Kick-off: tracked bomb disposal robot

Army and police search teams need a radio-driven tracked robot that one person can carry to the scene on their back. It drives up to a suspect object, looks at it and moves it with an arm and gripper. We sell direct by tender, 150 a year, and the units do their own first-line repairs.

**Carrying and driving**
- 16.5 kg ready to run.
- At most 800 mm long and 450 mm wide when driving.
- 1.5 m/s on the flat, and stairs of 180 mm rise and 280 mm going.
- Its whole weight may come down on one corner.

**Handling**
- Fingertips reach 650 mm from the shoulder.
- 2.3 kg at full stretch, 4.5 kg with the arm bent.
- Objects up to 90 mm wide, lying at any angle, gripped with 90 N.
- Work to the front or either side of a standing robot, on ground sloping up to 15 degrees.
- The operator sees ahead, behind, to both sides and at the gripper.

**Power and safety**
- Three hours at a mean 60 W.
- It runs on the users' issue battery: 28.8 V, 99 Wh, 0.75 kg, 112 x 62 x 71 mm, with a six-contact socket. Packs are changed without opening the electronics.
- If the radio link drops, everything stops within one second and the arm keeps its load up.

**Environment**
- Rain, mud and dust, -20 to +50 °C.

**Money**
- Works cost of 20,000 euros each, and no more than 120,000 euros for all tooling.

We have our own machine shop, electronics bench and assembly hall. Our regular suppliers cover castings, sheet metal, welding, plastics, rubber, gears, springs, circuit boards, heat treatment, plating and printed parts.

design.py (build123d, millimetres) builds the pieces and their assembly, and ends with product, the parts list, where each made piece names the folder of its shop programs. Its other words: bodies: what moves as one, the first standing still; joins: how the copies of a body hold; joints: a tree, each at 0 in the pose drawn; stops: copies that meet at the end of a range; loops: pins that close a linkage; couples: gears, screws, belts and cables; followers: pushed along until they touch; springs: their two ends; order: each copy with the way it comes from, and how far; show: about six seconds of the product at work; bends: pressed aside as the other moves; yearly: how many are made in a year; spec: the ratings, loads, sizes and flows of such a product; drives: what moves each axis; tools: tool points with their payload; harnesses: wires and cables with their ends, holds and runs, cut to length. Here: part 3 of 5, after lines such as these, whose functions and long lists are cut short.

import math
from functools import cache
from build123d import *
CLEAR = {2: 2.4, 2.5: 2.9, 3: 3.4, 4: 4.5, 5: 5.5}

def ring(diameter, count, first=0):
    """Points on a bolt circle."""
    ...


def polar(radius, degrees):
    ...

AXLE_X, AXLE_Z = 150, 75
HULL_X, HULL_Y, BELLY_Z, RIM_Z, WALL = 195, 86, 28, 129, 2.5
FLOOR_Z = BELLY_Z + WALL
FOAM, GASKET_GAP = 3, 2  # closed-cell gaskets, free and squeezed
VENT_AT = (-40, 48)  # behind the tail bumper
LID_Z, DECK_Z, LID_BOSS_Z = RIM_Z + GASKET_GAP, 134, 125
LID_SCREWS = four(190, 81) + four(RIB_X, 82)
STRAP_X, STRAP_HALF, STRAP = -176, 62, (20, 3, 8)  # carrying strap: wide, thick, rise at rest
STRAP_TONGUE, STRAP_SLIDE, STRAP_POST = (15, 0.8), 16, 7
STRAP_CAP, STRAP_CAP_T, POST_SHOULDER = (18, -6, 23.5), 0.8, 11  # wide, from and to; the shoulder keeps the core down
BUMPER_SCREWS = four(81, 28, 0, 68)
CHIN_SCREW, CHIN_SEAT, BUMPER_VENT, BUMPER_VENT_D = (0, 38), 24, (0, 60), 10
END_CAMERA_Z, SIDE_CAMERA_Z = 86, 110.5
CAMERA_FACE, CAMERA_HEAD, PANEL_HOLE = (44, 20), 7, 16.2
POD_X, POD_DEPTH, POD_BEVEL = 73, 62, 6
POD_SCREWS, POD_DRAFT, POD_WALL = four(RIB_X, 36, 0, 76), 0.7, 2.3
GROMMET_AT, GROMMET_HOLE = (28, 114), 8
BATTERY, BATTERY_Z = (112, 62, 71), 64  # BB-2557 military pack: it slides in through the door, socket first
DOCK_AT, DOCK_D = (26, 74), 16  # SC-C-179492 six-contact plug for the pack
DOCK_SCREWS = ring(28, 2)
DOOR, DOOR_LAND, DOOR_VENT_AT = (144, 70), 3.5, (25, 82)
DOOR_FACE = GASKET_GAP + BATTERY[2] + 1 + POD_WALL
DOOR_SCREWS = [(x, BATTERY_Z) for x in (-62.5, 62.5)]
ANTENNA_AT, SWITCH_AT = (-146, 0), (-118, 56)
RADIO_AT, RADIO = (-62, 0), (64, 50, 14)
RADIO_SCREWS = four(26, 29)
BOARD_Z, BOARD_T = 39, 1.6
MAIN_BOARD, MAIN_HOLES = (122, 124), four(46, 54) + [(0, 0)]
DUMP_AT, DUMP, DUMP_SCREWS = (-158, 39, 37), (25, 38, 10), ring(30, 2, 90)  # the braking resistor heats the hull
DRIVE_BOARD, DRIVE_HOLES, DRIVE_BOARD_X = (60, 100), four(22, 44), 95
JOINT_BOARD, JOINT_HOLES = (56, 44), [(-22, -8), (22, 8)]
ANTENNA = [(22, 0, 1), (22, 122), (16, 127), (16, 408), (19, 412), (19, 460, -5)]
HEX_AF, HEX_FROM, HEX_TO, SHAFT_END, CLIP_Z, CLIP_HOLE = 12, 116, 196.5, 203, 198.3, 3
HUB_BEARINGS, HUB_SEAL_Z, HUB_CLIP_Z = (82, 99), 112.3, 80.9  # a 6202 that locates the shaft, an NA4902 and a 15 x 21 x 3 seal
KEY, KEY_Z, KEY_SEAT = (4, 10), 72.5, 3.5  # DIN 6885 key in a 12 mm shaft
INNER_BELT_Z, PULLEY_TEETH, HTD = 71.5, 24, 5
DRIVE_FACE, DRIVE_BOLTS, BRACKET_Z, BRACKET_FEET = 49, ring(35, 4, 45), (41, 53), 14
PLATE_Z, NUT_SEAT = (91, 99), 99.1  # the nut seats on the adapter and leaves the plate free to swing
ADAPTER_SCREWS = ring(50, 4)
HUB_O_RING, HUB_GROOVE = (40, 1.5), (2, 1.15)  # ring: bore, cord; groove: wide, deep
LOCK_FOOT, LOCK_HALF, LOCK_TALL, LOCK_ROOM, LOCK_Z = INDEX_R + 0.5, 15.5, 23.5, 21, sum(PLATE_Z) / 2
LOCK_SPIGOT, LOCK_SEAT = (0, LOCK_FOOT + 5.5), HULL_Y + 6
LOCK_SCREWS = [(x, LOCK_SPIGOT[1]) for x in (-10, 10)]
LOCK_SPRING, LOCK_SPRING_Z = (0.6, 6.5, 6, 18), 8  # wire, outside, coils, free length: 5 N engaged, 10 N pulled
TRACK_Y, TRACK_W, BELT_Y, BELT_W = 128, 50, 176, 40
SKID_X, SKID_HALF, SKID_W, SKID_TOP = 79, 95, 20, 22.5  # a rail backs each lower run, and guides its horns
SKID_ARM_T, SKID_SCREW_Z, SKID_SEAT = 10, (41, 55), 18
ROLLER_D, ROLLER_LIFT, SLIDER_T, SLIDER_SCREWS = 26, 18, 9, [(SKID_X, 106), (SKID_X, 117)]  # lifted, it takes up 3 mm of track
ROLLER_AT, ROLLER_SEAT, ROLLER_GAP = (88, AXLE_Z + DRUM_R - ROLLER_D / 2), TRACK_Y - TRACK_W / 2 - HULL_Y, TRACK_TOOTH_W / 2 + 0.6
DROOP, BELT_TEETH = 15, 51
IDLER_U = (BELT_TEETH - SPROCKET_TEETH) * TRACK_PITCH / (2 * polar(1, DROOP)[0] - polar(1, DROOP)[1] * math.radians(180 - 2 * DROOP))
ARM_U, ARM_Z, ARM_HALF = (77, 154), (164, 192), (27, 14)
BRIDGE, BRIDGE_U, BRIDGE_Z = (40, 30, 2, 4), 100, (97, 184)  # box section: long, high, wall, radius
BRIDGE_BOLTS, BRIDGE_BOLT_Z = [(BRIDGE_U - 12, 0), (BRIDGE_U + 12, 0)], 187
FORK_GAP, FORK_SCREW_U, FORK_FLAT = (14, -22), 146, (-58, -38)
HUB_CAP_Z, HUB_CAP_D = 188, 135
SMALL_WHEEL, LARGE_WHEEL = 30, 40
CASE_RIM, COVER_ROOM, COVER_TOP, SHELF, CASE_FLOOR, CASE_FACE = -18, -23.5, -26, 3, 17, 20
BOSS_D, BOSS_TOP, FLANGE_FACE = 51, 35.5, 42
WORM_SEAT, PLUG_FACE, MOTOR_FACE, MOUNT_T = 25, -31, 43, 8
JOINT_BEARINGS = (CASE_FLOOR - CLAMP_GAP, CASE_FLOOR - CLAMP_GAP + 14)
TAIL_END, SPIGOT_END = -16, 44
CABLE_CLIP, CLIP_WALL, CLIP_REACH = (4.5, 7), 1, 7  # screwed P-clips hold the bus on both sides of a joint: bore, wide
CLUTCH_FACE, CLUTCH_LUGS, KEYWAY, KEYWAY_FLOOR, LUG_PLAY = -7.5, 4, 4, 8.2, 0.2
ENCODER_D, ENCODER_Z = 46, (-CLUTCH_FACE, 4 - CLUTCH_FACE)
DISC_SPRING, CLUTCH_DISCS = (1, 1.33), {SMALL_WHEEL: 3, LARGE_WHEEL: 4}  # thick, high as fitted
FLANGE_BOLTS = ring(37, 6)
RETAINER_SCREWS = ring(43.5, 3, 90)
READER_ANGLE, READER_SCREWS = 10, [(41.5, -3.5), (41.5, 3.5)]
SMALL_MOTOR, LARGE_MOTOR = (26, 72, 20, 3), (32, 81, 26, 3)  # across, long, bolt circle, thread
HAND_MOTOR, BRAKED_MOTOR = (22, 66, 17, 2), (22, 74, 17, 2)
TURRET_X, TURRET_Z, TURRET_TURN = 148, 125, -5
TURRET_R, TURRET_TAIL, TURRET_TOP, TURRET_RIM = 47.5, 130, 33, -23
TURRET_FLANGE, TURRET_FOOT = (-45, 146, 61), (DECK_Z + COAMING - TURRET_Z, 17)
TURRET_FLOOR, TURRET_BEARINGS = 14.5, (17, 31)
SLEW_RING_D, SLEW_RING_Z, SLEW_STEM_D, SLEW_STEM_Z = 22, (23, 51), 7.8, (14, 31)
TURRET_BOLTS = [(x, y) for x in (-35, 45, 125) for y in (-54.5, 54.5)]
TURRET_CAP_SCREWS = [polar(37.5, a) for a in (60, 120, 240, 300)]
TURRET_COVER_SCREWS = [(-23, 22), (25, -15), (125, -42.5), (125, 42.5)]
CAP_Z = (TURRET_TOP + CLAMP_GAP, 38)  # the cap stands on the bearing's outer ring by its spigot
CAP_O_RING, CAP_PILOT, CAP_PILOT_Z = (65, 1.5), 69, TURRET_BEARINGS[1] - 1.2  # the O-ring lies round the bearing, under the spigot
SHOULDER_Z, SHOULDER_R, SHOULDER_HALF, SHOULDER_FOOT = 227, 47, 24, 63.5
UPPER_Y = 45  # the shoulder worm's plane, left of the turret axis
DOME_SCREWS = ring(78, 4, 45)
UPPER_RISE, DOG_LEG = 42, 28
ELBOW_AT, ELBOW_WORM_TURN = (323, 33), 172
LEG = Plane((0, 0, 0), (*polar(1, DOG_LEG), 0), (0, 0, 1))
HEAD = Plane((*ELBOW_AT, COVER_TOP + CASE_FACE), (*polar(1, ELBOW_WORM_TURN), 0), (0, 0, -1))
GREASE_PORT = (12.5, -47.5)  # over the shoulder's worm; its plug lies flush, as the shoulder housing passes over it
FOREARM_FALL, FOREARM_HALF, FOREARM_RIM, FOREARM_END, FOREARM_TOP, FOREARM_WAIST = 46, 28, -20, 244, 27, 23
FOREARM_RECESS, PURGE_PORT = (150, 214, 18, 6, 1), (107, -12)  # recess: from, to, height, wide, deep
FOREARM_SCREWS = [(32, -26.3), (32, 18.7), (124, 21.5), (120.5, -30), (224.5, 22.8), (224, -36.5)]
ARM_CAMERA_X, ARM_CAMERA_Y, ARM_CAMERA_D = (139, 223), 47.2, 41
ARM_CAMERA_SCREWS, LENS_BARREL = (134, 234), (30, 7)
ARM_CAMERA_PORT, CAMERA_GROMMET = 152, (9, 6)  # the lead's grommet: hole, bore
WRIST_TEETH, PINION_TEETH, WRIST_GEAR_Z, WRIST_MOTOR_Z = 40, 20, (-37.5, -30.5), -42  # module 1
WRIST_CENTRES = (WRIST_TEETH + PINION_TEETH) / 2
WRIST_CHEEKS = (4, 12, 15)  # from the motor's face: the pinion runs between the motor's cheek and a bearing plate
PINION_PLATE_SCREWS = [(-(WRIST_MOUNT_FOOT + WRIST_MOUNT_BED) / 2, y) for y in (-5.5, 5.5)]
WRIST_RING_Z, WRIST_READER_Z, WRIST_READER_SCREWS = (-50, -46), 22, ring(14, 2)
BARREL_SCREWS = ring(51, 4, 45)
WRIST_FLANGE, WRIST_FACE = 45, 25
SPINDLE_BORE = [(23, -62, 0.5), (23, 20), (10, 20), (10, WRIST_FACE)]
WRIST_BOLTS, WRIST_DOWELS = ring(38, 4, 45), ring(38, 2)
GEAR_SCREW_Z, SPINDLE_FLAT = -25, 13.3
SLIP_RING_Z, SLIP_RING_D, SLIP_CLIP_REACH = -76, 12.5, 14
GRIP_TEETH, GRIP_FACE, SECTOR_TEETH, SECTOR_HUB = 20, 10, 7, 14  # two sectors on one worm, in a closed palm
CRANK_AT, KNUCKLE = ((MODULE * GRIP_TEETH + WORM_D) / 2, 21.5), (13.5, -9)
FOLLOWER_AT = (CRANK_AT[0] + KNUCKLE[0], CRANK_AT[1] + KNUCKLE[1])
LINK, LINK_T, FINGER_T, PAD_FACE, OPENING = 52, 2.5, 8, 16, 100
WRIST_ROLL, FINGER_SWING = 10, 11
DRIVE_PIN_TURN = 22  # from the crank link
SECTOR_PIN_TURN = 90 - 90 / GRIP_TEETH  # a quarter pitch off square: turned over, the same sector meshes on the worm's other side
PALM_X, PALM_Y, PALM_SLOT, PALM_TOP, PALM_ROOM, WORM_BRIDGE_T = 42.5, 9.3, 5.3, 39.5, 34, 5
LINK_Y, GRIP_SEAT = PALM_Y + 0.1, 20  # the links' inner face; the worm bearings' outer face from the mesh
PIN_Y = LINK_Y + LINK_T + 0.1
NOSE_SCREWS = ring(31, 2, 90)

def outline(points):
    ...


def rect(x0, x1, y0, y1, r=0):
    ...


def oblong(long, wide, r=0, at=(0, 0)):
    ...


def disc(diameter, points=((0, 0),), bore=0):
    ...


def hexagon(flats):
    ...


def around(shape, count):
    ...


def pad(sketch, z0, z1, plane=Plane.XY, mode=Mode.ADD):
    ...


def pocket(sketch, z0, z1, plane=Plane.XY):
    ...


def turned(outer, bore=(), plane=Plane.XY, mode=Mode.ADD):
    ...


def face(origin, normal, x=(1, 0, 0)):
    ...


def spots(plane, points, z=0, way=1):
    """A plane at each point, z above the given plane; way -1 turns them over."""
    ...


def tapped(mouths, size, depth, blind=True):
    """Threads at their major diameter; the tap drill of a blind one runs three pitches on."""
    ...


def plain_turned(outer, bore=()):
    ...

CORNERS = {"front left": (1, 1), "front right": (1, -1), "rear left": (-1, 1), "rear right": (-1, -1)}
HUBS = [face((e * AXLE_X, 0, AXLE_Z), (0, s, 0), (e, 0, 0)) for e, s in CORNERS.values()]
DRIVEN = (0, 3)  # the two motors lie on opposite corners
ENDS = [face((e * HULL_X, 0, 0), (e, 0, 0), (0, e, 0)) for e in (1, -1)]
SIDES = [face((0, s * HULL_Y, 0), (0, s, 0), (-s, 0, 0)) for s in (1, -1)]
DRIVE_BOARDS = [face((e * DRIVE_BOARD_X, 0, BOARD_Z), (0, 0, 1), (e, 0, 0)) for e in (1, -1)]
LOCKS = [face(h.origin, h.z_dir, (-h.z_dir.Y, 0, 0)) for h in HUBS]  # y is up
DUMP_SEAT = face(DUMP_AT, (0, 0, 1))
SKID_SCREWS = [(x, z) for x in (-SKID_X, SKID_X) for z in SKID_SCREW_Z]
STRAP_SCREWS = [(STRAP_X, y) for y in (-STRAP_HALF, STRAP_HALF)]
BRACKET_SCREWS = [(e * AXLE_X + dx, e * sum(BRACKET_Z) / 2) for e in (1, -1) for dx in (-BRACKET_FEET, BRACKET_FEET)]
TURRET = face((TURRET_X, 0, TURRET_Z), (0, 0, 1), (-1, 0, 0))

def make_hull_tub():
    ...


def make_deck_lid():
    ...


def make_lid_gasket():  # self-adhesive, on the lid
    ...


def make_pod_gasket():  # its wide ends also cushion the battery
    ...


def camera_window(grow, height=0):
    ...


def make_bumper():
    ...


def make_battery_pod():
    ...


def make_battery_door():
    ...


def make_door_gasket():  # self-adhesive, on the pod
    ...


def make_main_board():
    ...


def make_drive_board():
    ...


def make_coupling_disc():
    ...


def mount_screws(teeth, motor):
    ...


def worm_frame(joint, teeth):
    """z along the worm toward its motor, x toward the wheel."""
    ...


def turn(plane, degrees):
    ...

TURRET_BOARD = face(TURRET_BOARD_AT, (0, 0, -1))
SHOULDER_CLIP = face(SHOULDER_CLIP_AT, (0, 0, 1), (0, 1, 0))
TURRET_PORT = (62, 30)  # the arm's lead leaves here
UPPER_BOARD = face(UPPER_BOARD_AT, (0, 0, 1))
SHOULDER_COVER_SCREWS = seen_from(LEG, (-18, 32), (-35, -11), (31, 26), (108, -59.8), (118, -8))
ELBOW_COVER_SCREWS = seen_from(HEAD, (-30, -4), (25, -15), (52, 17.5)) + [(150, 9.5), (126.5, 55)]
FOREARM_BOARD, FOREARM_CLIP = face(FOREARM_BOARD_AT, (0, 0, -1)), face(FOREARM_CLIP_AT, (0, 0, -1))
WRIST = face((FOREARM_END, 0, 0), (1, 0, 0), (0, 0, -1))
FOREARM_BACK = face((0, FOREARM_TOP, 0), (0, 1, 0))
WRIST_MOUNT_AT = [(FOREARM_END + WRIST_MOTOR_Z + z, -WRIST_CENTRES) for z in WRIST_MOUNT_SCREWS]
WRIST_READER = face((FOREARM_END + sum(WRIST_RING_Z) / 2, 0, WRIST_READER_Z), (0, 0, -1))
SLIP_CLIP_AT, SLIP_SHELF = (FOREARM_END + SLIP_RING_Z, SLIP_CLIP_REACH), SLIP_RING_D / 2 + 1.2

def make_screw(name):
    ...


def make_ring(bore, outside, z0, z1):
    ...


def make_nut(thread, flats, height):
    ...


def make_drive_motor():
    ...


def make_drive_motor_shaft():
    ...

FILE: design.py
def make_disc_spring(thick, high):
    underside = [(10.2, high - thick), (11.4, high - thick), (19, 0), (20, 0)]
    with BuildPart() as spring:  # as fitted; its two bearing edges are drawn flat
        revolve(Plane.XZ * outline(underside + [(r, z + thick) for r, z in underside[::-1]]), Axis.Z)
    return spring.part


def make_encoder_head():
    with BuildPart() as head:
        pad(rect(33, 45, -6.5, 6.5, 1), SHELF - 2, SHELF)
        pad(rect(33, 35, -5, 5), SHELF, ENCODER_Z[1])
        pad(rect(ENCODER_D / 2 + 0.5, 35, -5, 5), ENCODER_Z[0] + 0.5, ENCODER_Z[1])
        pocket(disc(3.2, READER_SCREWS), SHELF - 2, SHELF)
    return head.part


def make_wrist_encoder_head():
    with BuildPart() as head:
        pad(oblong(19, 10, 2) - disc(2.2, WRIST_READER_SCREWS), 0, 1)
        pad(oblong(8, 10), 1, 3.5)
    return head.part


def make_camera():
    with BuildPart() as camera:
        pad(camera_window(0), 0, CAMERA_HEAD)
        pad(disc(16), -11, 0)
        pocket(camera_window(-2), CAMERA_HEAD - 1.5, CAMERA_HEAD)
        pocket(disc(12, bore=7) + disc(7, ring(28, 2), 4), 3, CAMERA_HEAD)  # lens and two lamps
    return camera.part


def make_camera_glass():
    with BuildPart() as glass:
        pad(camera_window(-2), CAMERA_HEAD - 1.5, CAMERA_HEAD)
    return glass.part


def make_arm_camera():
    across, out = LENS_BARREL
    with BuildPart() as camera:
        turned([(34, -60, 0.5), (34, 1, 0.5), (across, 1), (across, out, 0.5)])
        pocket(disc(across - 3), out - 2, out)
        pocket(disc(14, bore=9) + disc(3.5, ring(21, 8)), out - 5, out - 2)
    return camera.part


def make_battery():
    with BuildPart() as battery:
        pad(oblong(*BATTERY[:2], 0, (0, BATTERY_Z)), 0, BATTERY[2])
        fillet(battery.edges(), 2)
        pocket(disc(DOCK_D + 0.4, [DOCK_AT]), 0, 6.5)
    return battery.part


def make_battery_plug():
    with BuildPart() as plug:
        pad(oblong(35, 20, 5), -WALL - 4, -WALL)
        turned([(DOCK_D, -WALL), (DOCK_D, GASKET_GAP + 6, 1.5)])
        tapped(spots(Plane.XY, DOCK_SCREWS, -WALL), 3, 4, blind=False)
    return plug.part


def make_braking_resistor():
    with BuildPart() as resistor:
        pad(oblong(*DUMP[:2], 6) - disc(CLEAR[3], DUMP_SCREWS), 0, 3)
        pad(oblong(DUMP[0], 22, 1), 3, DUMP[2])
    return resistor.part


def make_carrying_strap():
    (wide, thick, rise), grip, half, r = STRAP, STRAP_HALF + STRAP_CAP[1] - 0.5, STRAP_TONGUE[0] / 2, STRAP_POST / 2
    low = [(grip, 0), (grip - 3.5, 0, 10 + thick), (grip - 21.5, rise, 30)]
    high = [(grip - 20.9, rise + thick, 30 + thick), (grip - 2.9, thick, 10), (grip, thick)]
    tongue = rect(-half, half, grip, STRAP_HALF + STRAP_CAP[2] - 1) - rect(-r, r, STRAP_HALF - r, STRAP_HALF + STRAP_SLIDE + r, r)
    with BuildPart() as strap:
        pad(outline(high + low + [(-y, *rest) for y, *rest in (high + low)[::-1]]), -wide / 2, wide / 2, Plane.YZ)
        pad(around(tongue, 2), 0, STRAP_TONGUE[1])
    return strap.part


def make_strap_cap():
    (wide, mouth, end), room, t = STRAP_CAP, STRAP[1], STRAP_CAP_T
    with BuildPart() as cap:
        pad(rect(-wide / 2, wide / 2, mouth, end), 0, room + t)
        fillet(cap.edges().filter_by(Axis.Y).group_by(Axis.Z)[-1], 1.5)
        pocket(rect(t - wide / 2, wide / 2 - t, mouth, end - t) - disc(STRAP_POST), 0, room)
        pad(disc(POST_SHOULDER), STRAP_TONGUE[1] + 0.2, room)
        pocket(disc(CLEAR[4]), 0, room + t)
    return cap.part


def make_shoulder_screw():
    with BuildPart() as screw:
        turned([(6, -11, 0.6), (6, -2.6), (4.6, -2.6), (4.6, 0), (8, 0), (8, TRACK_W), (13, TRACK_W), (13, TRACK_W + 5.5, 0.6)])
        pocket(hexagon(4), TRACK_W + 2.5, TRACK_W + 5.5)
    return screw.part


def make_radio():
    with BuildPart() as radio:
        pad(oblong(*RADIO[:2], 2), 0, RADIO[2])
        pad(oblong(RADIO[0], RADIO[1] + 16, 3), 0, 1.5)
        pocket(disc(CLEAR[3], RADIO_SCREWS), 0, 1.5)
    return radio.part


def make_antenna_socket():  # TNC bulkhead jack: 7/16-28 coupling thread
    return plain_turned([(9, -16), (9, -10), (12, -10), (12, 0), (17, 0), (17, 2), (11.1, 2), (11.1, 12, 0.5)])


def make_vent():
    return plain_turned([(12, -7, 0.5), (12, 0), (17, 0), (17, 6, -1.5)], [(5, -7), (5, 3)])


def make_antenna():
    return plain_turned(ANTENNA, [(11.1, 0), (11.1, 11)])


def make_power_switch():
    return plain_turned([(13, -20), (13, -14), (16, -14), (16, 0), (20, 0), (20, 5, 1), (14, 5), (14, 10, -2)])


def make_grommet(hole, bore, panel):
    return plain_turned([(hole + 2.4, -panel - 2, -0.8), (hole + 2.4, -panel), (hole, -panel), (hole, 0), (hole + 3, 0), (hole + 3, 2, -0.8)],
                        [(bore, -panel - 2, -0.5), (bore, 2, -0.5)])


def make_tie_mount():
    with BuildPart() as mount:
        pad(oblong(10, 10, 1), 0, 1)
        pad(oblong(8, 4), 1, 4)
        pocket(oblong(4, 6), 1, 2.6)
    return mount.part


def make_cable_clip():
    (bore, wide), r = CABLE_CLIP, CABLE_CLIP[0] / 2 + CLIP_WALL
    with BuildPart() as clip:
        pad(disc(2 * r, [(CLIP_REACH, r)]) + rect(-wide / 2, CLIP_REACH, 0, 2 * CLIP_WALL) - disc(bore, [(CLIP_REACH, r)]), -wide / 2, wide / 2, Plane.YZ)
        pocket(disc(CLEAR[3]), 0, 2 * CLIP_WALL)
    return clip.part


STANDOFF_M = 3  # both threads, major diameter
STANDOFF_PITCH = 0.5  # thread pitch
STANDOFF_L = 15  # length of the hexagon, the height that it gives
STANDOFF_STUD = 6  # stud length
STANDOFF_AF = 5.5  # width across flats
STANDOFF_DEPTH = 6  # female thread depth


def make_standoff():
    up, down = (Align.CENTER, Align.CENTER, Align.MIN), (Align.CENTER, Align.CENTER, Align.MAX)
    with BuildPart() as standoff:
        Cylinder(0.59 * STANDOFF_AF, STANDOFF_L, align=up)
        chamfer(standoff.edges().filter_by(GeomType.CIRCLE), 0.08 * STANDOFF_AF)  # turned ends, which cut the hexagon's corners
        with BuildSketch():
            RegularPolygon(STANDOFF_AF / 2, 6, major_radius=False, rotation=30)
        extrude(amount=STANDOFF_L, mode=Mode.INTERSECT)
        with Locations((0, 0, STANDOFF_L)):
            Cylinder(STANDOFF_M / 2, STANDOFF_DEPTH, align=down, mode=Mode.SUBTRACT)  # female thread, at its major diameter
        Cylinder(STANDOFF_M / 2 - 0.65 * STANDOFF_PITCH, 1.5 * STANDOFF_PITCH, align=down)  # undercut
        with Locations((0, 0, -1.5 * STANDOFF_PITCH)):
            Cylinder(STANDOFF_M / 2, STANDOFF_STUD - 1.5 * STANDOFF_PITCH, align=down)  # stud
        chamfer(standoff.edges().group_by(Axis.Z)[0], 0.6 * STANDOFF_PITCH)
    return standoff.part


def make_turret_slip_ring():
    with BuildPart() as body:
        pad(disc(SLEW_RING_D), *SLEW_RING_Z)
        pocket(disc(SLEW_STEM_D + 0.1), *SLEW_STEM_Z)
    return body.part


def make_slip_ring():
    with BuildPart() as stator:
        pad(disc(SLIP_RING_D), -9, 11)
        pocket(disc(6.1), 3, 11)
    return stator.part


def make_slip_ring_clip():
    with BuildPart() as clip:
        pad(disc(2 * SLIP_SHELF) + rect(-SLIP_SHELF, 2.4 - SLIP_SHELF, 0, SLIP_CLIP_REACH + 4.5) - disc(SLIP_RING_D), -5, 5)
        pocket(disc(CLEAR[4], [(SLIP_CLIP_REACH, 0)]), -10, 0, Plane.YZ)
    return clip.part


# ======== Where each copy stands, and on which body
COPIES, PIECES = {}, {}
ALU, HARD_ALU, STAINLESS, BRONZE = "aluminium 6061-T6", "aluminium 7075-T6", "stainless steel 303", "phosphor bronze"
ANODISED, PLASTIC, RUBBER, BLACK_STEEL = "black anodised", "black plastic", "black rubber", "blackened steel"


def made(name, material, finish, copies, **more):
    PIECES[name], COPIES[name] = {"folder": name.lower().replace(" ", "_"), "material": material, "finish": finish, **more}, copies


def bought(name, what, copies, material=None, finish=None, grams=None, **more):
    known = {"material": material, "finish": finish, "grams": grams}
    PIECES[name], COPIES[name] = {"bought": what, **{k: v for k, v in known.items() if v}, **more}, copies


def screws(name, what, copies):
    bought(name, what, copies, "alloy steel 42CrMo4" if what.startswith("ISO4026") else "stainless steel 304", BLACK_STEEL)  # set screws are hard, 45H


def bearings(name, what, inner, outer, grams=None):
    bought(name + " inner", what, inner, grams and "bearing steel", "steel", grams and 0.4 * grams)
    bought(name + " outer", what, [(body, plane) for body, (_, plane) in zip(outer, inner)], grams and "bearing steel", "steel", grams and 0.6 * grams)


def on(frames, z=0, way=1, points=((0, 0),)):
    """Copies on each (body, plane) of frames: at each height z and each point."""
    return [(body, spot) for body, plane in frames for h in (z if isinstance(z, tuple) else (z,)) for spot in spots(plane, points, h, way)]


def moved(frames, plane):
    return [(body, Plane(base.location * plane.location)) for body, base in frames]


def xyz(vector):
    return [round(v, 6) for v in vector]


def point(plane, x=0, y=0, z=0):
    return xyz(plane.from_local_coords((x, y, z)))


def thread(male, d, pitch, z0, z1, plane=Plane.XY, points=((0, 0),)):
    return [{"male": male, "d": d, "pitch": pitch, "from": point(plane, x, y, z0), "to": point(plane, x, y, z1)} for x, y in points]


def radial(x, z):
    return face((x, 0, z), (1, 0, 0), (0, 1, 0))


def placed(name, shape):
    return [plane.location * shape for _, plane in COPIES[name]]


def screwed(name):
    return placed(name, make_screw(PIECES[name]["bought"]))


FRAME = [("frame", Plane.XY)]
AT_HUBS, AT_ENDS, AT_SIDES = [[("frame", p) for p in planes] for planes in (HUBS, ENDS, SIDES)]
SHAFTS = [(f"{c} shaft", face(h.origin, h.z_dir, (0, 0, 1))) for c, h in zip(CORNERS, HUBS)]
WHEELS = [(f"{c} shaft", h) for c, h in zip(CORNERS, HUBS)]
EXTENDERS = [(f"{c} extender", turn(h, -DROOP * h.y_dir.Z)) for c, h in zip(CORNERS, HUBS)]
TENSIONERS = [(f"{c} tensioner", p) for c, (_, p) in zip(CORNERS, EXTENDERS)]
FORKS = moved(TENSIONERS, face((IDLER_U, 0, BELT_Y), (1, 0, 0), (0, 0, 1)))
AXLES = on(TENSIONERS, BELT_Y, points=[(IDLER_U, 0)])
MOTOR_HUBS = [("frame", face(HUBS[k].origin, HUBS[k].z_dir, HUBS[k].x_dir)) for k in DRIVEN]

PLUNGERS = moved([(f"{c} lock", p) for c, p in zip(CORNERS, LOCKS)], face((0, LOCK_FOOT, LOCK_Z), (0, 1, 0)))
DOCKS = on(AT_SIDES, points=[DOCK_AT])

TURRET_CASE = [("frame", TURRET)]
TURRET_OUT = [("turret", turn(TURRET, TURRET_TURN))]
SHOULDER = [("turret", face((TURRET_X, 0, SHOULDER_Z), (*polar(1, TURRET_TURN - 90), 0), (*polar(1, TURRET_TURN), 0)))]
UPPER = [("upper arm", turn(SHOULDER[0][1].offset(-UPPER_Y), UPPER_RISE))]
SHOULDER_CASE, ELBOW_CASE = moved(UPPER, LEG), moved(UPPER, HEAD)
FORE = [("forearm", turn(spots(UPPER[0][1], [ELBOW_AT], HEAD.origin.Z - FLANGE_FACE - FOREARM_HALF)[0], -UPPER_RISE - FOREARM_FALL))]
CASES, CASE_TEETH = TURRET_CASE + SHOULDER_CASE + ELBOW_CASE, (SMALL_WHEEL, LARGE_WHEEL, SMALL_WHEEL)
OUTPUTS = TURRET_OUT + on(SHOULDER, -UPPER_Y) + on(FORE, FOREARM_HALF + FLANGE_FACE, -1)
AXES = ("turret", "shoulder", "elbow")
WORM_SEATS = [(body, worm_frame(case, teeth)) for (body, case), teeth in zip(CASES, CASE_TEETH)]
WORMS = [(f"{axis} worm", plane) for axis, (_, plane) in zip(AXES, WORM_SEATS)]
MESHED = [(body, turn(case, -90)) for (body, _), (_, case) in zip(OUTPUTS, CASES)]
JOINT_BOARDS = moved(TURRET_CASE, TURRET_BOARD) + moved(UPPER, UPPER_BOARD) + moved(FORE, FOREARM_BOARD)
WRIST_CASE = moved(FORE, WRIST)
ROLL = [("wrist", turn(WRIST_CASE[0][1], WRIST_ROLL))]
WRIST_DRIVE = on(WRIST_CASE, points=[(0, -WRIST_CENTRES)])
WRIST_PINION = [("wrist pinion", turn(WRIST_DRIVE[0][1], (180 - WRIST_ROLL * WRIST_TEETH) / PINION_TEETH))]
PALM = on(ROLL, WRIST_FACE)
HANDS = ("left", "right")
PALM_SIDES = moved(PALM, Plane.XZ) + moved(PALM, face((0, 0, 0), (0, 1, 0), (-1, 0, 0)))
LINK_TURN = 90 - FINGER_SWING
CRANKS, FOLLOWERS = [[(f"{hand} {link}", turn(spots(p, [at])[0], LINK_TURN)) for hand, (_, p) in zip(HANDS, PALM_SIDES)]
                     for link, at in (("crank", CRANK_AT), ("follower", FOLLOWER_AT))]
FINGERS = [(f"{hand} finger", turn(spots(p, [(LINK, 0)])[0], -LINK_TURN)) for hand, (_, p) in zip(HANDS, CRANKS)]
CROSS_PINS = moved(CRANKS, turn(Plane.XY, DRIVE_PIN_TURN))
SECTORS = moved(CROSS_PINS[:1], turn(Plane.XY, 180 - SECTOR_PIN_TURN)) + moved(on(CROSS_PINS[1:], way=-1), turn(Plane.XY, -SECTOR_PIN_TURN))
GRIP_SCREW = [("gripper worm", turn(PALM[0][1].offset(CRANK_AT[1]), (LINK_TURN + DRIVE_PIN_TURN - SECTOR_PIN_TURN) * GRIP_TEETH))]
LINK_PLANES = (-LINK_Y - LINK_T / 2, LINK_Y + LINK_T / 2)
GRIP_MOTOR_Z = SPINDLE_BORE[1][1]
TOOL_POINT = point(PALM[0][1], z=CRANK_AT[1] + LINK + 32)

# ---- Hull
made("Hull tub", ALU, ANODISED, FRAME)
made("Lid gasket", "foam", RUBBER, on(FRAME, LID_Z - FOAM))
made("Deck lid", ALU, ANODISED, FRAME)
screws("Lid screw", "ISO7380 M4x12", on(FRAME, DECK_Z, points=LID_SCREWS))
bought("Carrying strap", "rubber strap handle 170 x 20 with slotted spring steel core", on(FRAME, DECK_Z, points=[(STRAP_X, 0)]), "rubber", RUBBER, 21)
bought("Strap cap", "end cap with post for a 20 mm sliding strap handle, nickel plated",
       [("frame", face((x, y, DECK_Z), (0, 0, 1), (y, 0, 0))) for x, y in STRAP_SCREWS], "steel", "nickel", 5)
screws("Strap screw", "ISO7380 M4x8", on(COPIES["Strap cap"], STRAP[1] + STRAP_CAP_T))
made("Bumper", "ASA", PLASTIC, AT_ENDS)
screws("Bumper screw", "ISO4762 M3x8", on(AT_ENDS, 3, points=BUMPER_SCREWS))
bought("Chin screw", "ISO4762 M3x30", on(AT_ENDS, CHIN_SEAT, points=[CHIN_SCREW]), "stainless steel 304", "stainless steel")
made("Battery pod", "ASA", PLASTIC, AT_SIDES)
made("Pod gasket", "foam", RUBBER, AT_SIDES)
screws("Pod screw", "ISO4762 M4x12", on(AT_SIDES, 4, points=POD_SCREWS))
bought("Sealing washer", "bonded sealing washer 4.1 x 7.2 x 1",
       on(AT_SIDES, 3, points=POD_SCREWS) + on(FRAME, BELLY_Z, -1, BRACKET_SCREWS) + on(AT_SIDES, DOOR_FACE, points=DOOR_SCREWS), "stainless steel 304", BLACK_STEEL, 0.2)
bought("Battery", "BB-2557 lithium-ion battery pack 28.8 V 99 Wh with protection circuit, thermistor and six-contact socket", on(AT_SIDES, GASKET_GAP), "ABS", "#a39b7d plastic", 750)
bought("Battery plug", "sealed six-contact battery plug SC-C-179492 with leads", DOCKS, "PA6", PLASTIC, 9, threads=thread(False, 3, 0.5, -WALL, -WALL - 4, points=DOCK_SCREWS))
screws("Plug screw", "ISO10642 M3x6", on(DOCKS, points=DOCK_SCREWS))
made("Battery door", "ASA", PLASTIC, AT_SIDES)
made("Door gasket", "foam", RUBBER, on(AT_SIDES, POD_DEPTH))
bought("Door insert", "INSERT M4x8", on(AT_SIDES, POD_DEPTH, points=DOOR_SCREWS))
bought("Thumb screw", "knurled thumb screw M4 x 20, with collar, head 16 x 9.5", on(AT_SIDES, DOOR_FACE + 1, points=DOOR_SCREWS), STAINLESS, BLACK_STEEL, 9.5,
       threads=thread(True, 4, 0.7, 0, -20))
bought("Screw retainer", "nylon retaining washer 4 x 7 x 1", on(AT_SIDES, POD_DEPTH + 1, points=DOOR_SCREWS), "PA6", "white plastic", 0.03)
bought("Door vent", "self-adhesive membrane breather 10, stainless cover", on(AT_SIDES, DOOR_FACE, points=[DOOR_VENT_AT]), "stainless steel 304", "stainless steel", 0.4)
bought("Pod grommet", "rubber grommet 8 x 3 x 2.5", on(AT_SIDES, points=[GROMMET_AT]), "rubber", RUBBER, 0.4)
CAMERAS = on(AT_ENDS, points=[(0, END_CAMERA_Z)]) + on(AT_SIDES, POD_DEPTH - CAMERA_HEAD, points=[(0, SIDE_CAMERA_Z)])
CAMERA = "sealed video camera with two LED lamps, 12 V 1.5 W, M16x1"  # sold with its window and panel seal
bought("Camera", CAMERA, CAMERAS, ALU, ANODISED, 20, threads=thread(True, 16, 1, 0, -11))
bought("Camera glass", CAMERA, CAMERAS, "PC", "clear", 1)
bought("Panel nut", "lock nut M16x1", on(CAMERAS, -WALL, -1) + on(FRAME, LID_Z, -1, [SWITCH_AT]), "brass", "nickel", 3, threads=thread(False, 16, 1, 0, 3))
bought("Power switch", "sealed latching push switch 36 V 20 A, M16x1", on(FRAME, DECK_Z, points=[SWITCH_AT]), ALU, ANODISED, 18, threads=thread(True, 16, 1, 0, -14))
bought("Antenna socket", "TNC bulkhead jack 50 ohm with O-ring", on(FRAME, DECK_Z, points=[ANTENNA_AT]), "brass", "nickel", 18,
       threads=thread(True, 12, 1, 0, -10) + thread(True, 11.1, 0.907, 2, 12))
bought("Vent", "membrane breather plug M12x1 with O-ring", on(AT_ENDS[1:], points=[VENT_AT]), "PA6", PLASTIC, 2, threads=thread(True, 12, 1, 0, -7))
bought("Socket nut", "lock nut M12x1", on(FRAME, LID_Z, -1, [ANTENNA_AT]) + on(COPIES["Vent"], -WALL, -1), "brass", "nickel", 2,
       threads=thread(False, 12, 1, 0, 3))
bought("Antenna", "sheathed whip antenna 2.4 GHz, 460 long, on a spring foot, TNC plug", on(FRAME, DECK_Z + 2, points=[ANTENNA_AT]), "PA6", PLASTIC, 130,
       threads=thread(False, 11.1, 0.907, 0, 11))
RADIO_BASE = on(FRAME, LID_BOSS_Z, -1, [RADIO_AT])
bought("Radio", "digital radio module with video encoder, 12 V 6 W", RADIO_BASE, ALU, "aluminium", 75)
screws("Radio screw", "ISO4762 M3x6", on(RADIO_BASE, 1.5, points=RADIO_SCREWS))
made("Main board", "FR4", "green plastic", on(FRAME, BOARD_Z))
made("Drive board", "FR4", "green plastic", [("frame", p) for p in DRIVE_BOARDS])
screws("Board screw", "ISO4762 M3x6", on(COPIES["Main board"], BOARD_T, points=MAIN_HOLES) + on(COPIES["Drive board"], BOARD_T, points=DRIVE_HOLES))
bought("Braking resistor", "thick-film power resistor 3.3 ohm 200 W, SOT-227, with leads", [("frame", DUMP_SEAT)], ALU, PLASTIC, 30)
screws("Resistor screw", "ISO4762 M3x8", on(COPIES["Braking resistor"], 3, points=DUMP_SCREWS))

# ---- Track drives
DRIVE_MOTOR = "brushless motor 24 V 200 W with 26:1 planetary gearbox, Hall encoder and spring brake"
bought("Drive motor", DRIVE_MOTOR, on(MOTOR_HUBS, DRIVE_FACE), "steel", "steel", 650, threads=thread(False, 3, 0.5, 0, -7, points=DRIVE_BOLTS))
bought("Drive motor shaft", DRIVE_MOTOR, on([SHAFTS[k] for k in DRIVEN], DRIVE_FACE), "steel", "steel", 12)
made("Coupling disc", BRONZE, "bronze", [SHAFTS[k] for k in DRIVEN])
made("Drive bracket", ALU, "aluminium", MOTOR_HUBS)
screws("Drive motor screw", "ISO10642 M3x10", on(MOTOR_HUBS, BRACKET_Z[1], points=DRIVE_BOLTS))
screws("Bracket screw", "ISO7380 M4x10", on(FRAME, BELLY_Z - 1, -1, BRACKET_SCREWS))
bought("Pulley", "timing pulley HTD 5M, 24 teeth, 9 mm belt, bore 12, keyway", SHAFTS, ALU, "aluminium", 31,
       threads=thread(False, 4, 0.7, 7.8, 16.3, radial(0, KEY_Z)))
bought("Key", "parallel key DIN 6885 A 4 x 4 x 10", SHAFTS, "steel C45", "steel", 1)
screws("Pulley screw", "ISO4026 M4x6", moved(SHAFTS, radial(KEY_SEAT + KEY[0] + 6, KEY_Z)))
bought("Inner belt", "timing belt round-tooth 5 mm, 9 wide, endless, 720 long, 144 teeth", on(AT_HUBS[:2], INNER_BELT_Z, points=[(-2 * AXLE_X, 0)]),
       "rubber", RUBBER, 22, flexible=True)
made("Drive shaft", "stainless steel 420", "stainless steel", SHAFTS)
bearings("Hub bearing", "ball bearing 6202 C3, 15 x 35 x 11, 3.75 kN static", on(SHAFTS, HUB_BEARINGS[0]), ["frame"] * 4, 45)  # C3, as both rings are pressed
bearings("Needle bearing", "needle roller bearing NA4902 with inner ring, 15 x 28 x 13, 12 kN static", on(SHAFTS, HUB_BEARINGS[1]), ["frame"] * 4, 34)
bought("Hub circlip", "shaft circlip DIN 471 15 x 1, groove 14.3 x 1.1", on(SHAFTS, HUB_BEARINGS[0] - 1.02), "spring steel", BLACK_STEEL, 0.7, flexible=True)
bought("Hub snap ring", "snap ring for bores SB 28 x 1.2, groove 29.2 x 1.3", on([("frame", p) for _, p in SHAFTS], HUB_BEARINGS[1] - 1.22),
       "spring steel", BLACK_STEEL, 1.3, flexible=True)
bought("Hub seal", "rotary shaft seal 15 x 21 x 3 with dust lip, nbr", on(AT_HUBS, HUB_SEAL_Z), "rubber", RUBBER, 1.5)
made("Hub adapter", ALU, ANODISED, AT_HUBS, threads=thread(True, 36, 1.5, 101.5, 108))
bought("Hub O-ring", "O-ring 40 x 1.5, nbr", on(AT_HUBS, HULL_Y + HUB_GROOVE[1] / 2), "rubber", RUBBER, 0.3)
screws("Adapter screw", "ISO10642 M4x12", on(AT_HUBS, PLATE_Z[0], points=ADAPTER_SCREWS))
made("Sprocket", "PA6-GF30", PLASTIC, on(WHEELS, TRACK_Y) + on(WHEELS, BELT_Y, -1))
made("Hub cap", "PA6-GF30", PLASTIC, on(WHEELS, HUB_CAP_Z))
bought("Pin clip", "R-clip 2.5 mm, for 9 to 13 mm pin, DIN11024, stainless A2", on(SHAFTS, CLIP_Z), "spring steel", BLACK_STEEL, 4.1, flexible=True)
made("Main track", "rubber NR", RUBBER, on(AT_HUBS[:2], TRACK_Y, points=[(-2 * AXLE_X, 0)]))
# Woven 0.2 % short, the band holds the fitted track at 120 N; the drive's peak pull stretches it by 0.2 % more.
bought("Track cord", "endless woven polyester cord band 48.5 x 0.8, 1038 long, 600 N for 1 %", COPIES["Main track"], "fabric", "black fabric", 36, flexible=True)
made("Skid rail", "acetal (POM)", PLASTIC, on(AT_SIDES, TRACK_Y - HULL_Y))
made("Skid arm", ALU, ANODISED, [c for side in AT_SIDES for x in (-SKID_X, SKID_X) for c in moved([side], face((x, 0, 0), (-1, 0, 0), (0, 0, 1)))])
screws("Skid screw", "ISO4762 M4x16", on(AT_SIDES, SKID_ARM_T, points=SKID_SCREWS))
screws("Rail screw", "ISO4762 M4x12", on(moved(COPIES["Skid rail"], Plane.XZ), -SKID_SEAT, points=ring(2 * SKID_X, 2)))
made("Roller slider", ALU, ANODISED, AT_SIDES)
screws("Slider washer", "ISO7089 M4", on(AT_SIDES, SLIDER_T, points=SLIDER_SCREWS))
screws("Slider screw", "ISO4762 M4x16", on(COPIES["Slider washer"], 0.8))
bought("Roller screw", "shoulder screw 8 x 50, M6, ISO 7379, A2", on(AT_SIDES, ROLLER_SEAT, points=[ROLLER_AT]), "stainless steel 304", BLACK_STEEL, 27,
       threads=thread(True, 6, 1, -2.6, -11))
made("Track roller", "acetal (POM)", PLASTIC, on([(f"{hand} roller", p) for hand, (_, p) in zip(HANDS, COPIES["Roller screw"])], TRACK_W / 2))

# ---- Extenders
made("Extender plate", ALU, ANODISED, EXTENDERS)
made("Extender nut", ALU, ANODISED, on(AT_HUBS, NUT_SEAT), threads=thread(False, 36, 1.5, 0, 8))
made("Lock block", ALU, ANODISED, [("frame", p) for p in LOCKS])
screws("Lock screw", "ISO4762 M4x12", on(COPIES["Lock block"], LOCK_SEAT, points=LOCK_SCREWS))
made("Lock pin", "stainless steel 420", "stainless steel", PLUNGERS)
made("Lock spring", "stainless steel 304", "stainless steel", on([("frame", p) for _, p in PLUNGERS], LOCK_SPRING_Z))
bought("Lock knob", "knurled thumb nut DIN 466 M3, with collar, head 12 x 7.5", on(PLUNGERS, LOCK_TALL), STAINLESS, BLACK_STEEL, 2.9, threads=thread(False, 3, 0.5, 0, 7.5))
made("Extender bridge", "aluminium 6063-T6", ANODISED, on(EXTENDERS, points=[(BRIDGE_U, 0)]))
made("Extender arm", ALU, ANODISED, EXTENDERS)
screws("Bridge bolt", "ISO4762 M5x95", on(EXTENDERS, BRIDGE_BOLT_Z, points=BRIDGE_BOLTS))
made("Tensioner fork", HARD_ALU, ANODISED, FORKS)
bought("Tension nut", "ISO4035 M12", on([(f"{c} tension nut", p) for c, (_, p) in zip(CORNERS, FORKS)], ARM_U[1] - IDLER_U), "stainless steel 304", BLACK_STEEL)
screws("Fork screw", "ISO4026 M4x8", on([(f"{c} fork screw", p) for c, (_, p) in zip(CORNERS, EXTENDERS)], BELT_Y - 12.5, -1, [(FORK_SCREW_U, 0)]))
made("Idler", "acetal (POM)", PLASTIC, [(f"{c} idler", p) for c, (_, p) in zip(CORNERS, AXLES)])
made("Idler axle", STAINLESS, "stainless steel", AXLES)
bearings("Idler bearing", "ball bearing 688-2RS 8 x 16 x 5", [c for a in AXLES for way in (1, -1) for c in on([a], 8 * way, way)],
         [f"{c} idler" for c in CORNERS for _ in range(2)], 4)
bought("Idler spacer", "bearing spacer sleeve 8.1 x 10.5 x 16", AXLES, ALU, "aluminium", 1.5)
bought("Idler washer", "shim washer 8.1 x 10.5 x 1", on(COPIES["Idler bearing inner"], 5), "stainless steel 304", "stainless steel", 0.3)
bought("Axle clip", "DIN6799 7", on(AXLES, -19.97))
made("Extender belt", "rubber NR", RUBBER, [c for e in EXTENDERS for c in on([e], BELT_Y, round(e[1].y_dir.Z))])
bought("Belt cord", "endless woven polyester cord band 38.5 x 0.8, 680 long, 480 N for 1 %", COPIES["Extender belt"], "fabric", "black fabric", 19, flexible=True)

# ---- Turret, shoulder and elbow gears
JOINT_MOTOR = "DC motor 24 V 22 W with 50:1 planetary gearbox, 26 mm"
SHOULDER_MOTOR = "DC motor 24 V 40 W with 66:1 planetary gearbox, 32 mm"
TAIL_THREAD = thread(True, 20, 1, TAIL_END, -9)
PLUG_THREAD = (False, 24, 1, PLUG_FACE, -WORM_SEAT - 0.5)
made("Joint worm", "case-hardening steel 16MnCr5", "steel", WORMS)
bearings("Worm bearing", "angular contact ball bearing 71900 AC, 10 x 22 x 6, 25 degrees, 2.9 kN, paired face to face",
         on(WORMS, (-WORM_SEAT, WORM_SEAT - 6)) + on(GRIP_SCREW, (-GRIP_SEAT, GRIP_SEAT - 6)), [body for body, _ in CASES + PALM for _ in range(2)], 9)
made("Worm plug", ALU, ANODISED, on(WORM_SEATS, -WORM_SEAT, -1), threads=thread(True, 24, 1, 1, 11))
bought("Joint motor", JOINT_MOTOR, on(WORM_SEATS[::2], MOTOR_FACE, -1), "steel", "steel", 165,
       threads=thread(False, 3, 0.5, 0, -5.5, points=ring(SMALL_MOTOR[2], 4, 45)))
bought("Joint motor shaft", JOINT_MOTOR, on(WORMS[::2], MOTOR_FACE, -1), "steel", "steel", 6.5)
bought("Shoulder motor", SHOULDER_MOTOR, on(WORM_SEATS[1:2], MOTOR_FACE, -1), "steel", "steel", 300,
       threads=thread(False, 3, 0.5, 0, -5.5, points=ring(LARGE_MOTOR[2], 4, 45)))
bought("Shoulder motor shaft", SHOULDER_MOTOR, on(WORMS[1:2], MOTOR_FACE, -1), "steel", "steel", 6.5)
made("Small motor mount", ALU, "aluminium", WORM_SEATS[::2])
made("Large motor mount", ALU, "aluminium", WORM_SEATS[1:2])
CASE_MOTORS = (SMALL_MOTOR, LARGE_MOTOR, SMALL_MOTOR)
screws("Motor screw", "ISO10642 M3x12", [c for w, m in zip(WORM_SEATS, CASE_MOTORS) for c in on([w], MOTOR_FACE - MOUNT_T, -1, ring(m[2], 4, 45))])
screws("Mount screw", "ISO4762 M3x12", [c for j, t, m in zip(CASES, CASE_TEETH, CASE_MOTORS) for c in on([j], SHELF - 7, -1, mount_screws(t, m))])
made("Small worm wheel", BRONZE, "bronze", MESHED[::2])
made("Large worm wheel", BRONZE, "bronze", MESHED[1:2])
made("Clutch cone", "steel C45", "steel", [c for out in OUTPUTS[::2] for way in (1, -1) for c in on([out], way=way)])
made("Large clutch cone", "steel C45", "steel", [c for way in (1, -1) for c in on(OUTPUTS[1:2], way=way)])
STACKS = [CLUTCH_DISCS[teeth] for teeth in CASE_TEETH]
bought("Disc spring", "disc spring DIN 2093 C, 40 x 20.4 x 1, 1020 N, free height 2.3",
       [c for out, count in zip(OUTPUTS, STACKS) for k in range(count) for c in on([out], CLUTCH_FACE - k * DISC_SPRING[0], -1)], "spring steel", BLACK_STEEL, 7.3)
CLUTCH_NUTS = [c for out, count in zip(OUTPUTS, STACKS) for c in on([out], CLUTCH_FACE - (count - 1) * DISC_SPRING[0] - DISC_SPRING[1], -1)]
bought("Clutch nut", "lock nut M20x1", CLUTCH_NUTS, "steel", "zinc steel", 8, threads=thread(False, 20, 1, 0, 4))
bought("Encoder ring", "magnetic encoder ring 46, bore 25, absolute", OUTPUTS, "steel", "steel", 22)
bought("Encoder head", "absolute magnetic encoder reader, SSI, 5 V", moved(CASES, turn(Plane.XY, READER_ANGLE)), "PA6", PLASTIC, 3)
screws("Encoder screw", "ISO4762 M3x6", on(COPIES["Encoder head"], SHELF - 2, -1, READER_SCREWS[:1]))
bought("Standoff", "male-female hexagon standoff M3 x 15 + 6, 5.5 across flats, brass", on(COPIES["Encoder head"], SHELF - 2, -1, READER_SCREWS[1:]), "brass", "nickel", 3.34,
       threads=thread(True, 3, 0.5, -0.75, -STANDOFF_STUD) + thread(False, 3, 0.5, STANDOFF_L, STANDOFF_L - STANDOFF_DEPTH))
made("Joint shaft", HARD_ALU, "aluminium", OUTPUTS[1:], threads=TAIL_THREAD)
made("Cable bush", "acetal (POM)", "white plastic", [c for out in OUTPUTS[1:] for c in on([out], TAIL_END, -1) + on([out], SPIGOT_END)])
bearings("Joint bearing", "angular contact ball bearing 71805 AC, 25 x 37 x 7, 25 degrees, 3.9 kN, paired back to back",
         on(OUTPUTS[1:], (JOINT_BEARINGS[0] + 7, JOINT_BEARINGS[0])), ["upper arm"] * 4, 21)
bought("Joint seal", "rotary shaft seal 28 x 35 x 4, nbr", on(CASES[1:], BOSS_TOP - 4), "rubber", RUBBER, 2.5)
made("Joint spacer", ALU, "aluminium", OUTPUTS[1:])
made("Bearing retainer", "stainless steel 304", "stainless steel", on(CASES[1:], JOINT_BEARINGS[0] - 1.5))
screws("Retainer screw", "ISO7380 M2.5x6", on(CASES[1:], JOINT_BEARINGS[0] - 1.5, -1, RETAINER_SCREWS))
made("Joint board", "FR4", "green plastic", JOINT_BOARDS[:2])
made("Wrist board", "FR4", "green plastic", JOINT_BOARDS[2:])
screws("Joint board screw", "ISO4762 M2.5x6", on(JOINT_BOARDS, BOARD_T, points=JOINT_HOLES))

# ---- Turret and shoulder
made("Turret housing", ALU, ANODISED, TURRET_CASE, threads=thread(*PLUG_THREAD, worm_frame(Plane.XY, SMALL_WHEEL)))
made("Turret gasket", "foam", RUBBER, on(TURRET_CASE, TURRET_FOOT[0] - GASKET_GAP))
screws("Turret bolt", "ISO7380 M5x12", on(TURRET_CASE, TURRET_FOOT[1], points=TURRET_BOLTS))
made("Turret cover", "aluminium 5052-H32", "aluminium", on(TURRET_CASE, TURRET_RIM - 1.5))
screws("Turret cover screw", "ISO7380 M3x6", on(TURRET_CASE, TURRET_RIM - 1.5, -1, TURRET_COVER_SCREWS))
bought("Turret grommet", "rubber grommet 20 x 15 x 1.5", on(TURRET_CASE, TURRET_RIM, points=[TURRET_PORT]), "rubber", RUBBER, 1.5)
made("Turret shaft", HARD_ALU, "aluminium", TURRET_OUT, threads=TAIL_THREAD)
bearings("Turret bearing", "angular contact ball bearing 71810 AC, 50 x 65 x 7, 25 degrees, 6.9 kN, paired back to back",
         on(TURRET_OUT, (TURRET_BEARINGS[0] + 7, TURRET_BEARINGS[0])), ["frame"] * 2, 51)
made("Turret collar", ALU, "aluminium", TURRET_OUT)
made("Turret cap", ALU, ANODISED, TURRET_CASE)
bought("Cap O-ring", "O-ring 65 x 1.5, nbr", on(TURRET_CASE, (CAP_PILOT_Z + TURRET_BEARINGS[1]) / 2), "rubber", RUBBER, 0.5)
bought("Turret seal", "rotary shaft seal 55 x 63 x 5, nbr", on(TURRET_CASE, TURRET_TOP), "rubber", RUBBER, 6)
screws("Turret cap screw", "ISO10642 M3x10", on(TURRET_CASE, CAP_Z[1], points=TURRET_CAP_SCREWS))  # 1.3 kN each; 42 N m on the arm asks 2.7 kN of all four
SLEW_RING = "capsule slip ring 22 mm, 2 ways 10 A and 8 ways 2 A, with screened pairs for data and video"
bought("Turret slip ring", SLEW_RING, TURRET_OUT, "PA6", PLASTIC, 16)
bought("Turret slip ring stem", SLEW_RING, TURRET_CASE, "PA6", PLASTIC, 4)
made("Slip ring stay", "PA12", "white plastic", TURRET_CASE)
made("Shoulder housing", ALU, ANODISED, SHOULDER)
screws("Foot screw", "ISO4762 M4x16", on(TURRET_OUT, 30, -1, FLANGE_BOLTS))
screws("Flange screw", "ISO4762 M4x10", on(OUTPUTS[1:], FLANGE_FACE + 5, points=FLANGE_BOLTS))
made("Shoulder dome", "acetal (POM)", PLASTIC, on(SHOULDER, SHOULDER_HALF))
bought("Dome screw", "ISO4762 M3x10", on(SHOULDER, SHOULDER_HALF + 4, points=DOME_SCREWS), "stainless steel 304", "stainless steel")

# ---- Links. Covers, caps and flanges are bedded on liquid gasket, which isn't drawn
made("Upper arm", ALU, ANODISED, UPPER, threads=thread(*PLUG_THREAD, worm_frame(LEG, LARGE_WHEEL)) + thread(*PLUG_THREAD, worm_frame(HEAD, SMALL_WHEEL)))
bought("Grease screw", "ISO4026 M5x5", on(SHOULDER_CASE, CASE_FACE, points=[GREASE_PORT]), "stainless steel 304", "stainless steel")
made("Shoulder cover", ALU, ANODISED, UPPER)
screws("Shoulder cover screw", "ISO4762 M3x10", on(UPPER, COVER_TOP + 4, -1, SHOULDER_COVER_SCREWS))
made("Elbow cover", ALU, ANODISED, UPPER)
screws("Elbow cover screw", "ISO4762 M3x10", on(UPPER, CASE_FACE - 4, points=ELBOW_COVER_SCREWS))
made("Elbow collar", ALU, ANODISED, ELBOW_CASE)
made("Forearm", ALU, ANODISED, FORE)
made("Forearm cover", ALU, ANODISED, FORE, threads=thread(False, 36, 1.5, -FOREARM_HALF, FOREARM_RIM))
screws("Forearm screw", "ISO4762 M3x10", on(FORE, FOREARM_RIM - 4, -1, FOREARM_SCREWS))
bought("Purge screw", "ISO7380 M3x4", on(moved(FORE, FOREARM_BACK), FOREARM_WAIST - FOREARM_TOP, points=[PURGE_PORT]), "stainless steel 304", "stainless steel")
made("Elbow cap", "acetal (POM)", PLASTIC, on(FORE, -FOREARM_HALF, -1), threads=thread(True, 36, 1.5, -8, -2.5))
bought("Camera grommet", "rubber grommet 9 x 6 x 2.5", on(moved(FORE, FOREARM_BACK), points=[(ARM_CAMERA_PORT, 0)]), "rubber", RUBBER, 0.5)
made("Camera housing", "PA12", PLASTIC, FORE)
screws("Camera screw", "ISO7380 M3x8", on(moved(FORE, FOREARM_BACK), 3, points=[(x, 0) for x in ARM_CAMERA_SCREWS]))
ARM_CAMERA = "sealed zoom video camera with LED ring, RS-485 control and balanced video, 9 to 36 V 2.5 W, 34 mm"
bought("Arm camera", ARM_CAMERA, on(WRIST_CASE, ARM_CAMERA_X[1] - FOREARM_END, points=[(0, ARM_CAMERA_Y)]), ALU, "aluminium", 70)
bought("Arm camera glass", ARM_CAMERA, COPIES["Arm camera"], "PC", "clear", 2)
CLIPS = ("turret gear", "shoulder gear", "elbow gear", "shoulder", "forearm")
bought("Cable clip", "nylon P-clip 4.5 mm, 7 wide, M3", on(COPIES["Standoff"], STANDOFF_L) + moved(SHOULDER, SHOULDER_CLIP) + moved(FORE, FOREARM_CLIP), "PA6", "white plastic", 0.3)
screws("Cable clip screw", "ISO7380 M3x6", on(COPIES["Cable clip"], 2 * CLIP_WALL))
TIES = {"knee": ("Upper arm", on(SHOULDER_CASE, 0, -1, [(121, -17.7)])), "head": ("Upper arm", on(ELBOW_CASE, CASE_FLOOR, -1, [(85, 0)])),
        "wrist": ("Forearm", moved(FORE, face((130, 14, -8), (0, -1, 0)))),
        "nose": ("Hull tub", on(FRAME, FLOOR_Z, points=[(AXLE_X, 0)])), "tail": ("Hull tub", on(FRAME, FLOOR_Z, points=[(-AXLE_X, 0)])),
        **{f"{hand} wall": ("Hull tub", on([side], -WALL, -1, [(2, 115)])) for hand, side in zip(HANDS, AT_SIDES)}}
bought("Tie mount", "self-adhesive cable tie mount 10 x 10", [copy for _, (copy,) in TIES.values()], "PA6", "white plastic", 0.3)

# ---- Wrist and gripper
WRIST_MOTOR = "DC motor 24 V 12 W with 250:1 planetary gearbox and spring brake, 22 mm"
GRIPPER_MOTOR = "DC motor 24 V 18 W with 140:1 planetary gearbox and encoder, 22 mm"
HAND_BOLTS = ring(HAND_MOTOR[2], 4, 45)
made("Wrist barrel", ALU, ANODISED, WRIST_CASE)
screws("Barrel screw", "ISO4762 M3x16", on(WRIST_CASE, 10, points=BARREL_SCREWS))
made("Wrist spindle", HARD_ALU, ANODISED, ROLL)
bearings("Wrist bearing", "thin section bearing 30 x 42 x 7, radial, 2.9 kN", on(ROLL, (5, -2)), ["forearm"] * 2, 25)
bought("Wrist seal", "rotary shaft seal 32 x 40 x 4, nbr", on(WRIST_CASE, 13.5), "rubber", RUBBER, 3)
bought("Wrist circlip", "shaft circlip DIN 471 30 x 1.5, groove 28.6 x 1.6", on(ROLL, -3.52), "spring steel", BLACK_STEEL, 3, flexible=True)
made("Wrist gear", HARD_ALU, "hard anodised aluminium", ROLL)
screws("Gear screw", "ISO4026 M4x5", moved(ROLL, radial(SPINDLE_FLAT + 5, GEAR_SCREW_Z)))
made("Wrist pinion", "case-hardening steel 16MnCr5", "steel", WRIST_PINION)
bearings("Pinion bearing", "ball bearing MR106-ZZ 6 x 10 x 3", on(WRIST_PINION, WRIST_MOTOR_Z + WRIST_CHEEKS[1]), ["forearm"], 0.7)
bought("Wrist encoder ring", "magnetic encoder ring 36, bore 28, absolute", ROLL, "steel", "steel", 10)
bought("Wrist encoder head", "flat absolute magnetic encoder reader, SSI, 5 V", moved(FORE, WRIST_READER), "PA6", PLASTIC, 1)
screws("Reader screw", "ISO4762 M2x4", on(COPIES["Wrist encoder head"], 1, points=WRIST_READER_SCREWS))
bought("Wrist motor", WRIST_MOTOR, on(WRIST_DRIVE, WRIST_MOTOR_Z), "steel", "steel", 130,
       threads=thread(False, 2, 0.4, 0, -5.5, points=HAND_BOLTS))
bought("Wrist motor shaft", WRIST_MOTOR, on(WRIST_PINION, WRIST_MOTOR_Z), "steel", "steel", 4.5)
made("Wrist motor mount", ALU, "aluminium", on(WRIST_DRIVE, WRIST_MOTOR_Z))
screws("Wrist motor screw", "ISO4762 M2x6", on(WRIST_DRIVE, WRIST_MOTOR_Z + WRIST_CHEEKS[0] - 2, points=HAND_BOLTS))
made("Pinion plate", ALU, "aluminium", COPIES["Wrist motor mount"])
screws("Pinion plate screw", "ISO7380 M3x8", on(COPIES["Pinion plate"], WRIST_CHEEKS[2], points=PINION_PLATE_SCREWS))
screws("Wrist mount screw", "ISO4762 M3x10", on(FORE, 22, points=WRIST_MOUNT_AT))
SLIP_RING = "capsule slip ring 12.5 mm, 6 ways 2 A"
bought("Slip ring", SLIP_RING, on(WRIST_CASE, SLIP_RING_Z), "PA6", PLASTIC, 6)
bought("Slip ring rotor", SLIP_RING, on(ROLL, SLIP_RING_Z), "PA6", PLASTIC, 2)
bought("Slip ring clip", "nylon P-clip 12.5", on(WRIST_CASE, SLIP_RING_Z), "PA6", "white plastic", 1)
screws("Clip screw", "ISO4762 M4x8", on(FORE, SLIP_SHELF - 2.4, -1, [SLIP_CLIP_AT]))
made("Spindle plug", "acetal (POM)", PLASTIC, ROLL)
bought("Gripper motor", GRIPPER_MOTOR, on(ROLL, GRIP_MOTOR_Z), "steel", "steel", 110,
       threads=thread(False, 2, 0.4, 0, -5.5, points=HAND_BOLTS))
bought("Gripper motor shaft", GRIPPER_MOTOR, on(GRIP_SCREW, GRIP_MOTOR_Z - WRIST_FACE - CRANK_AT[1]), "steel", "steel", 3)
screws("Gripper motor screw", "ISO4762 M2x6", on(ROLL, 22.5, points=HAND_BOLTS))
made("Gripper worm", "case-hardening steel 16MnCr5", "steel", GRIP_SCREW)
made("Gripper palm", HARD_ALU, "aluminium", PALM)
screws("Palm screw", "ISO4762 M3x10", on(PALM, 4, points=WRIST_BOLTS))
bought("Palm dowel", "ISO2338 2.5x8", on(PALM, -5, points=WRIST_DOWELS), "stainless steel 304")
made("Worm bridge", HARD_ALU, "aluminium", on(PALM, PALM_TOP))
screws("Worm bridge screw", "ISO7380 M3x12", on(PALM, PALM_TOP + WORM_BRIDGE_T, points=NOSE_SCREWS))
made("Finger wheel", BRONZE, "bronze", SECTORS)
made("Crank shaft", "stainless steel 420", "stainless steel", CRANKS)
bought("Crank bush", "plain bearing bush 8 x 10 x 4, sintered bronze", on(PALM_SIDES, (-PALM_Y, PALM_SLOT), points=[CRANK_AT]), BRONZE, "bronze", 0.8)
bought("Drive pin", "ISO2338 3x14", moved(CROSS_PINS, radial(-SECTOR_HUB / 2, 0)), "stainless steel 420")

made("Crank link", "stainless steel 304", "stainless steel", on(CRANKS, LINK_PLANES))
made("Finger link", "stainless steel 304", "stainless steel", on(FOLLOWERS, LINK_PLANES))
bought("Link bush", "plain bearing bush 4 x 5.5 x 2.5, sintered bronze",
       on(COPIES["Finger link"], points=((0, 0), (LINK, 0))) + on(COPIES["Crank link"], points=[(LINK, 0)]), BRONZE, "bronze", 0.2)
bought("Crank circlip", "DIN6799 5", on(moved(CRANKS, turn(Plane.XY, 90)), (-PIN_Y - 0.72, PIN_Y + 0.02)))
made("Finger", HARD_ALU, "grey anodised", FINGERS)
made("Finger pad", "rubber NBR", RUBBER, FINGERS)
made("Finger pin", "stainless steel 420", "stainless steel",
     [c for side, finger in zip(PALM_SIDES, FINGERS) for c in on([side], points=[FOLLOWER_AT]) + on([finger], points=((0, 0), KNUCKLE))])
bought("Pin circlip", "DIN6799 3.2", moved(on(COPIES["Finger pin"], -PIN_Y - 0.62), turn(Plane.XY, 180)))

if __name__ == "__main__":
    assembly = Compound(children=[
        *placed("Hull tub", make_hull_tub()),  # Hull tub
        *placed("Lid gasket", make_lid_gasket()),  # Lid gasket
        *placed("Deck lid", make_deck_lid()),  # Deck lid
        *screwed("Lid screw"),  # Lid screw
        *placed("Carrying strap", make_carrying_strap()),  # Carrying strap
        *placed("Strap cap", make_strap_cap()),  # Strap cap
        *screwed("Strap screw"),  # Strap screw
        *placed("Bumper", make_bumper()),  # Bumper
        *screwed("Bumper screw"),  # Bumper screw
        *screwed("Chin screw"),  # Chin screw
        *placed("Battery pod", make_battery_pod()),  # Battery pod
        *placed("Pod gasket", make_pod_gasket()),  # Pod gasket
        *screwed("Pod screw"),  # Pod screw
        *placed("Sealing washer", make_ring(4.1, 7.2, 0, 1)),  # Sealing washer
        *placed("Battery", make_battery()),  # Battery
        *placed("Battery plug", make_battery_plug()),  # Battery plug
        *screwed("Plug screw"),  # Plug screw
        *placed("Battery door", make_battery_door()),  # Battery door
        *placed("Door gasket", make_door_gasket()),  # Door gasket
        *placed("Door insert", make_ring(4, 5, -8, 0)),  # Door insert
        *placed("Thumb screw", plain_turned([(4, -20, 0.5), (4, 0), (8, 0), (8, 6), (16, 6, 0.4), (16, 9.5, 0.4)])),  # Thumb screw
        *placed("Screw retainer", make_ring(3.96, 7, 0, 1)),  # Screw retainer
        *placed("Door vent", plain_turned([(10, 0), (10, 1.2, 0.5)])),  # Door vent
        *placed("Pod grommet", make_grommet(GROMMET_HOLE, 3, WALL)),  # Pod grommet
        *placed("Camera", make_camera()),  # Camera
        *placed("Camera glass", make_camera_glass()),  # Camera glass
        *placed("Panel nut", make_nut(16, 19, 3)),  # Panel nut
        *placed("Power switch", make_power_switch()),  # Power switch
        *placed("Antenna socket", make_antenna_socket()),  # Antenna socket
        *placed("Vent", make_vent()),  # Vent
        *placed("Socket nut", make_nut(12, 15, 3)),  # Socket nut
        *placed("Antenna", make_antenna()),  # Antenna
        *placed("Radio", make_radio()),  # Radio
        *screwed("Radio screw"),  # Radio screw
        *placed("Main board", make_main_board()),  # Main board
        *placed("Drive board", make_drive_board()),  # Drive board
        *screwed("Board screw"),  # Board screw
        *placed("Braking resistor", make_braking_resistor()),  # Braking resistor
        *screwed("Resistor screw"),  # Resistor screw
        *placed("Drive motor", make_drive_motor()),  # Drive motor
        *placed("Drive motor shaft", make_drive_motor_shaft()),  # Drive motor shaft
        *placed("Coupling disc", make_coupling_disc()),  # Coupling disc
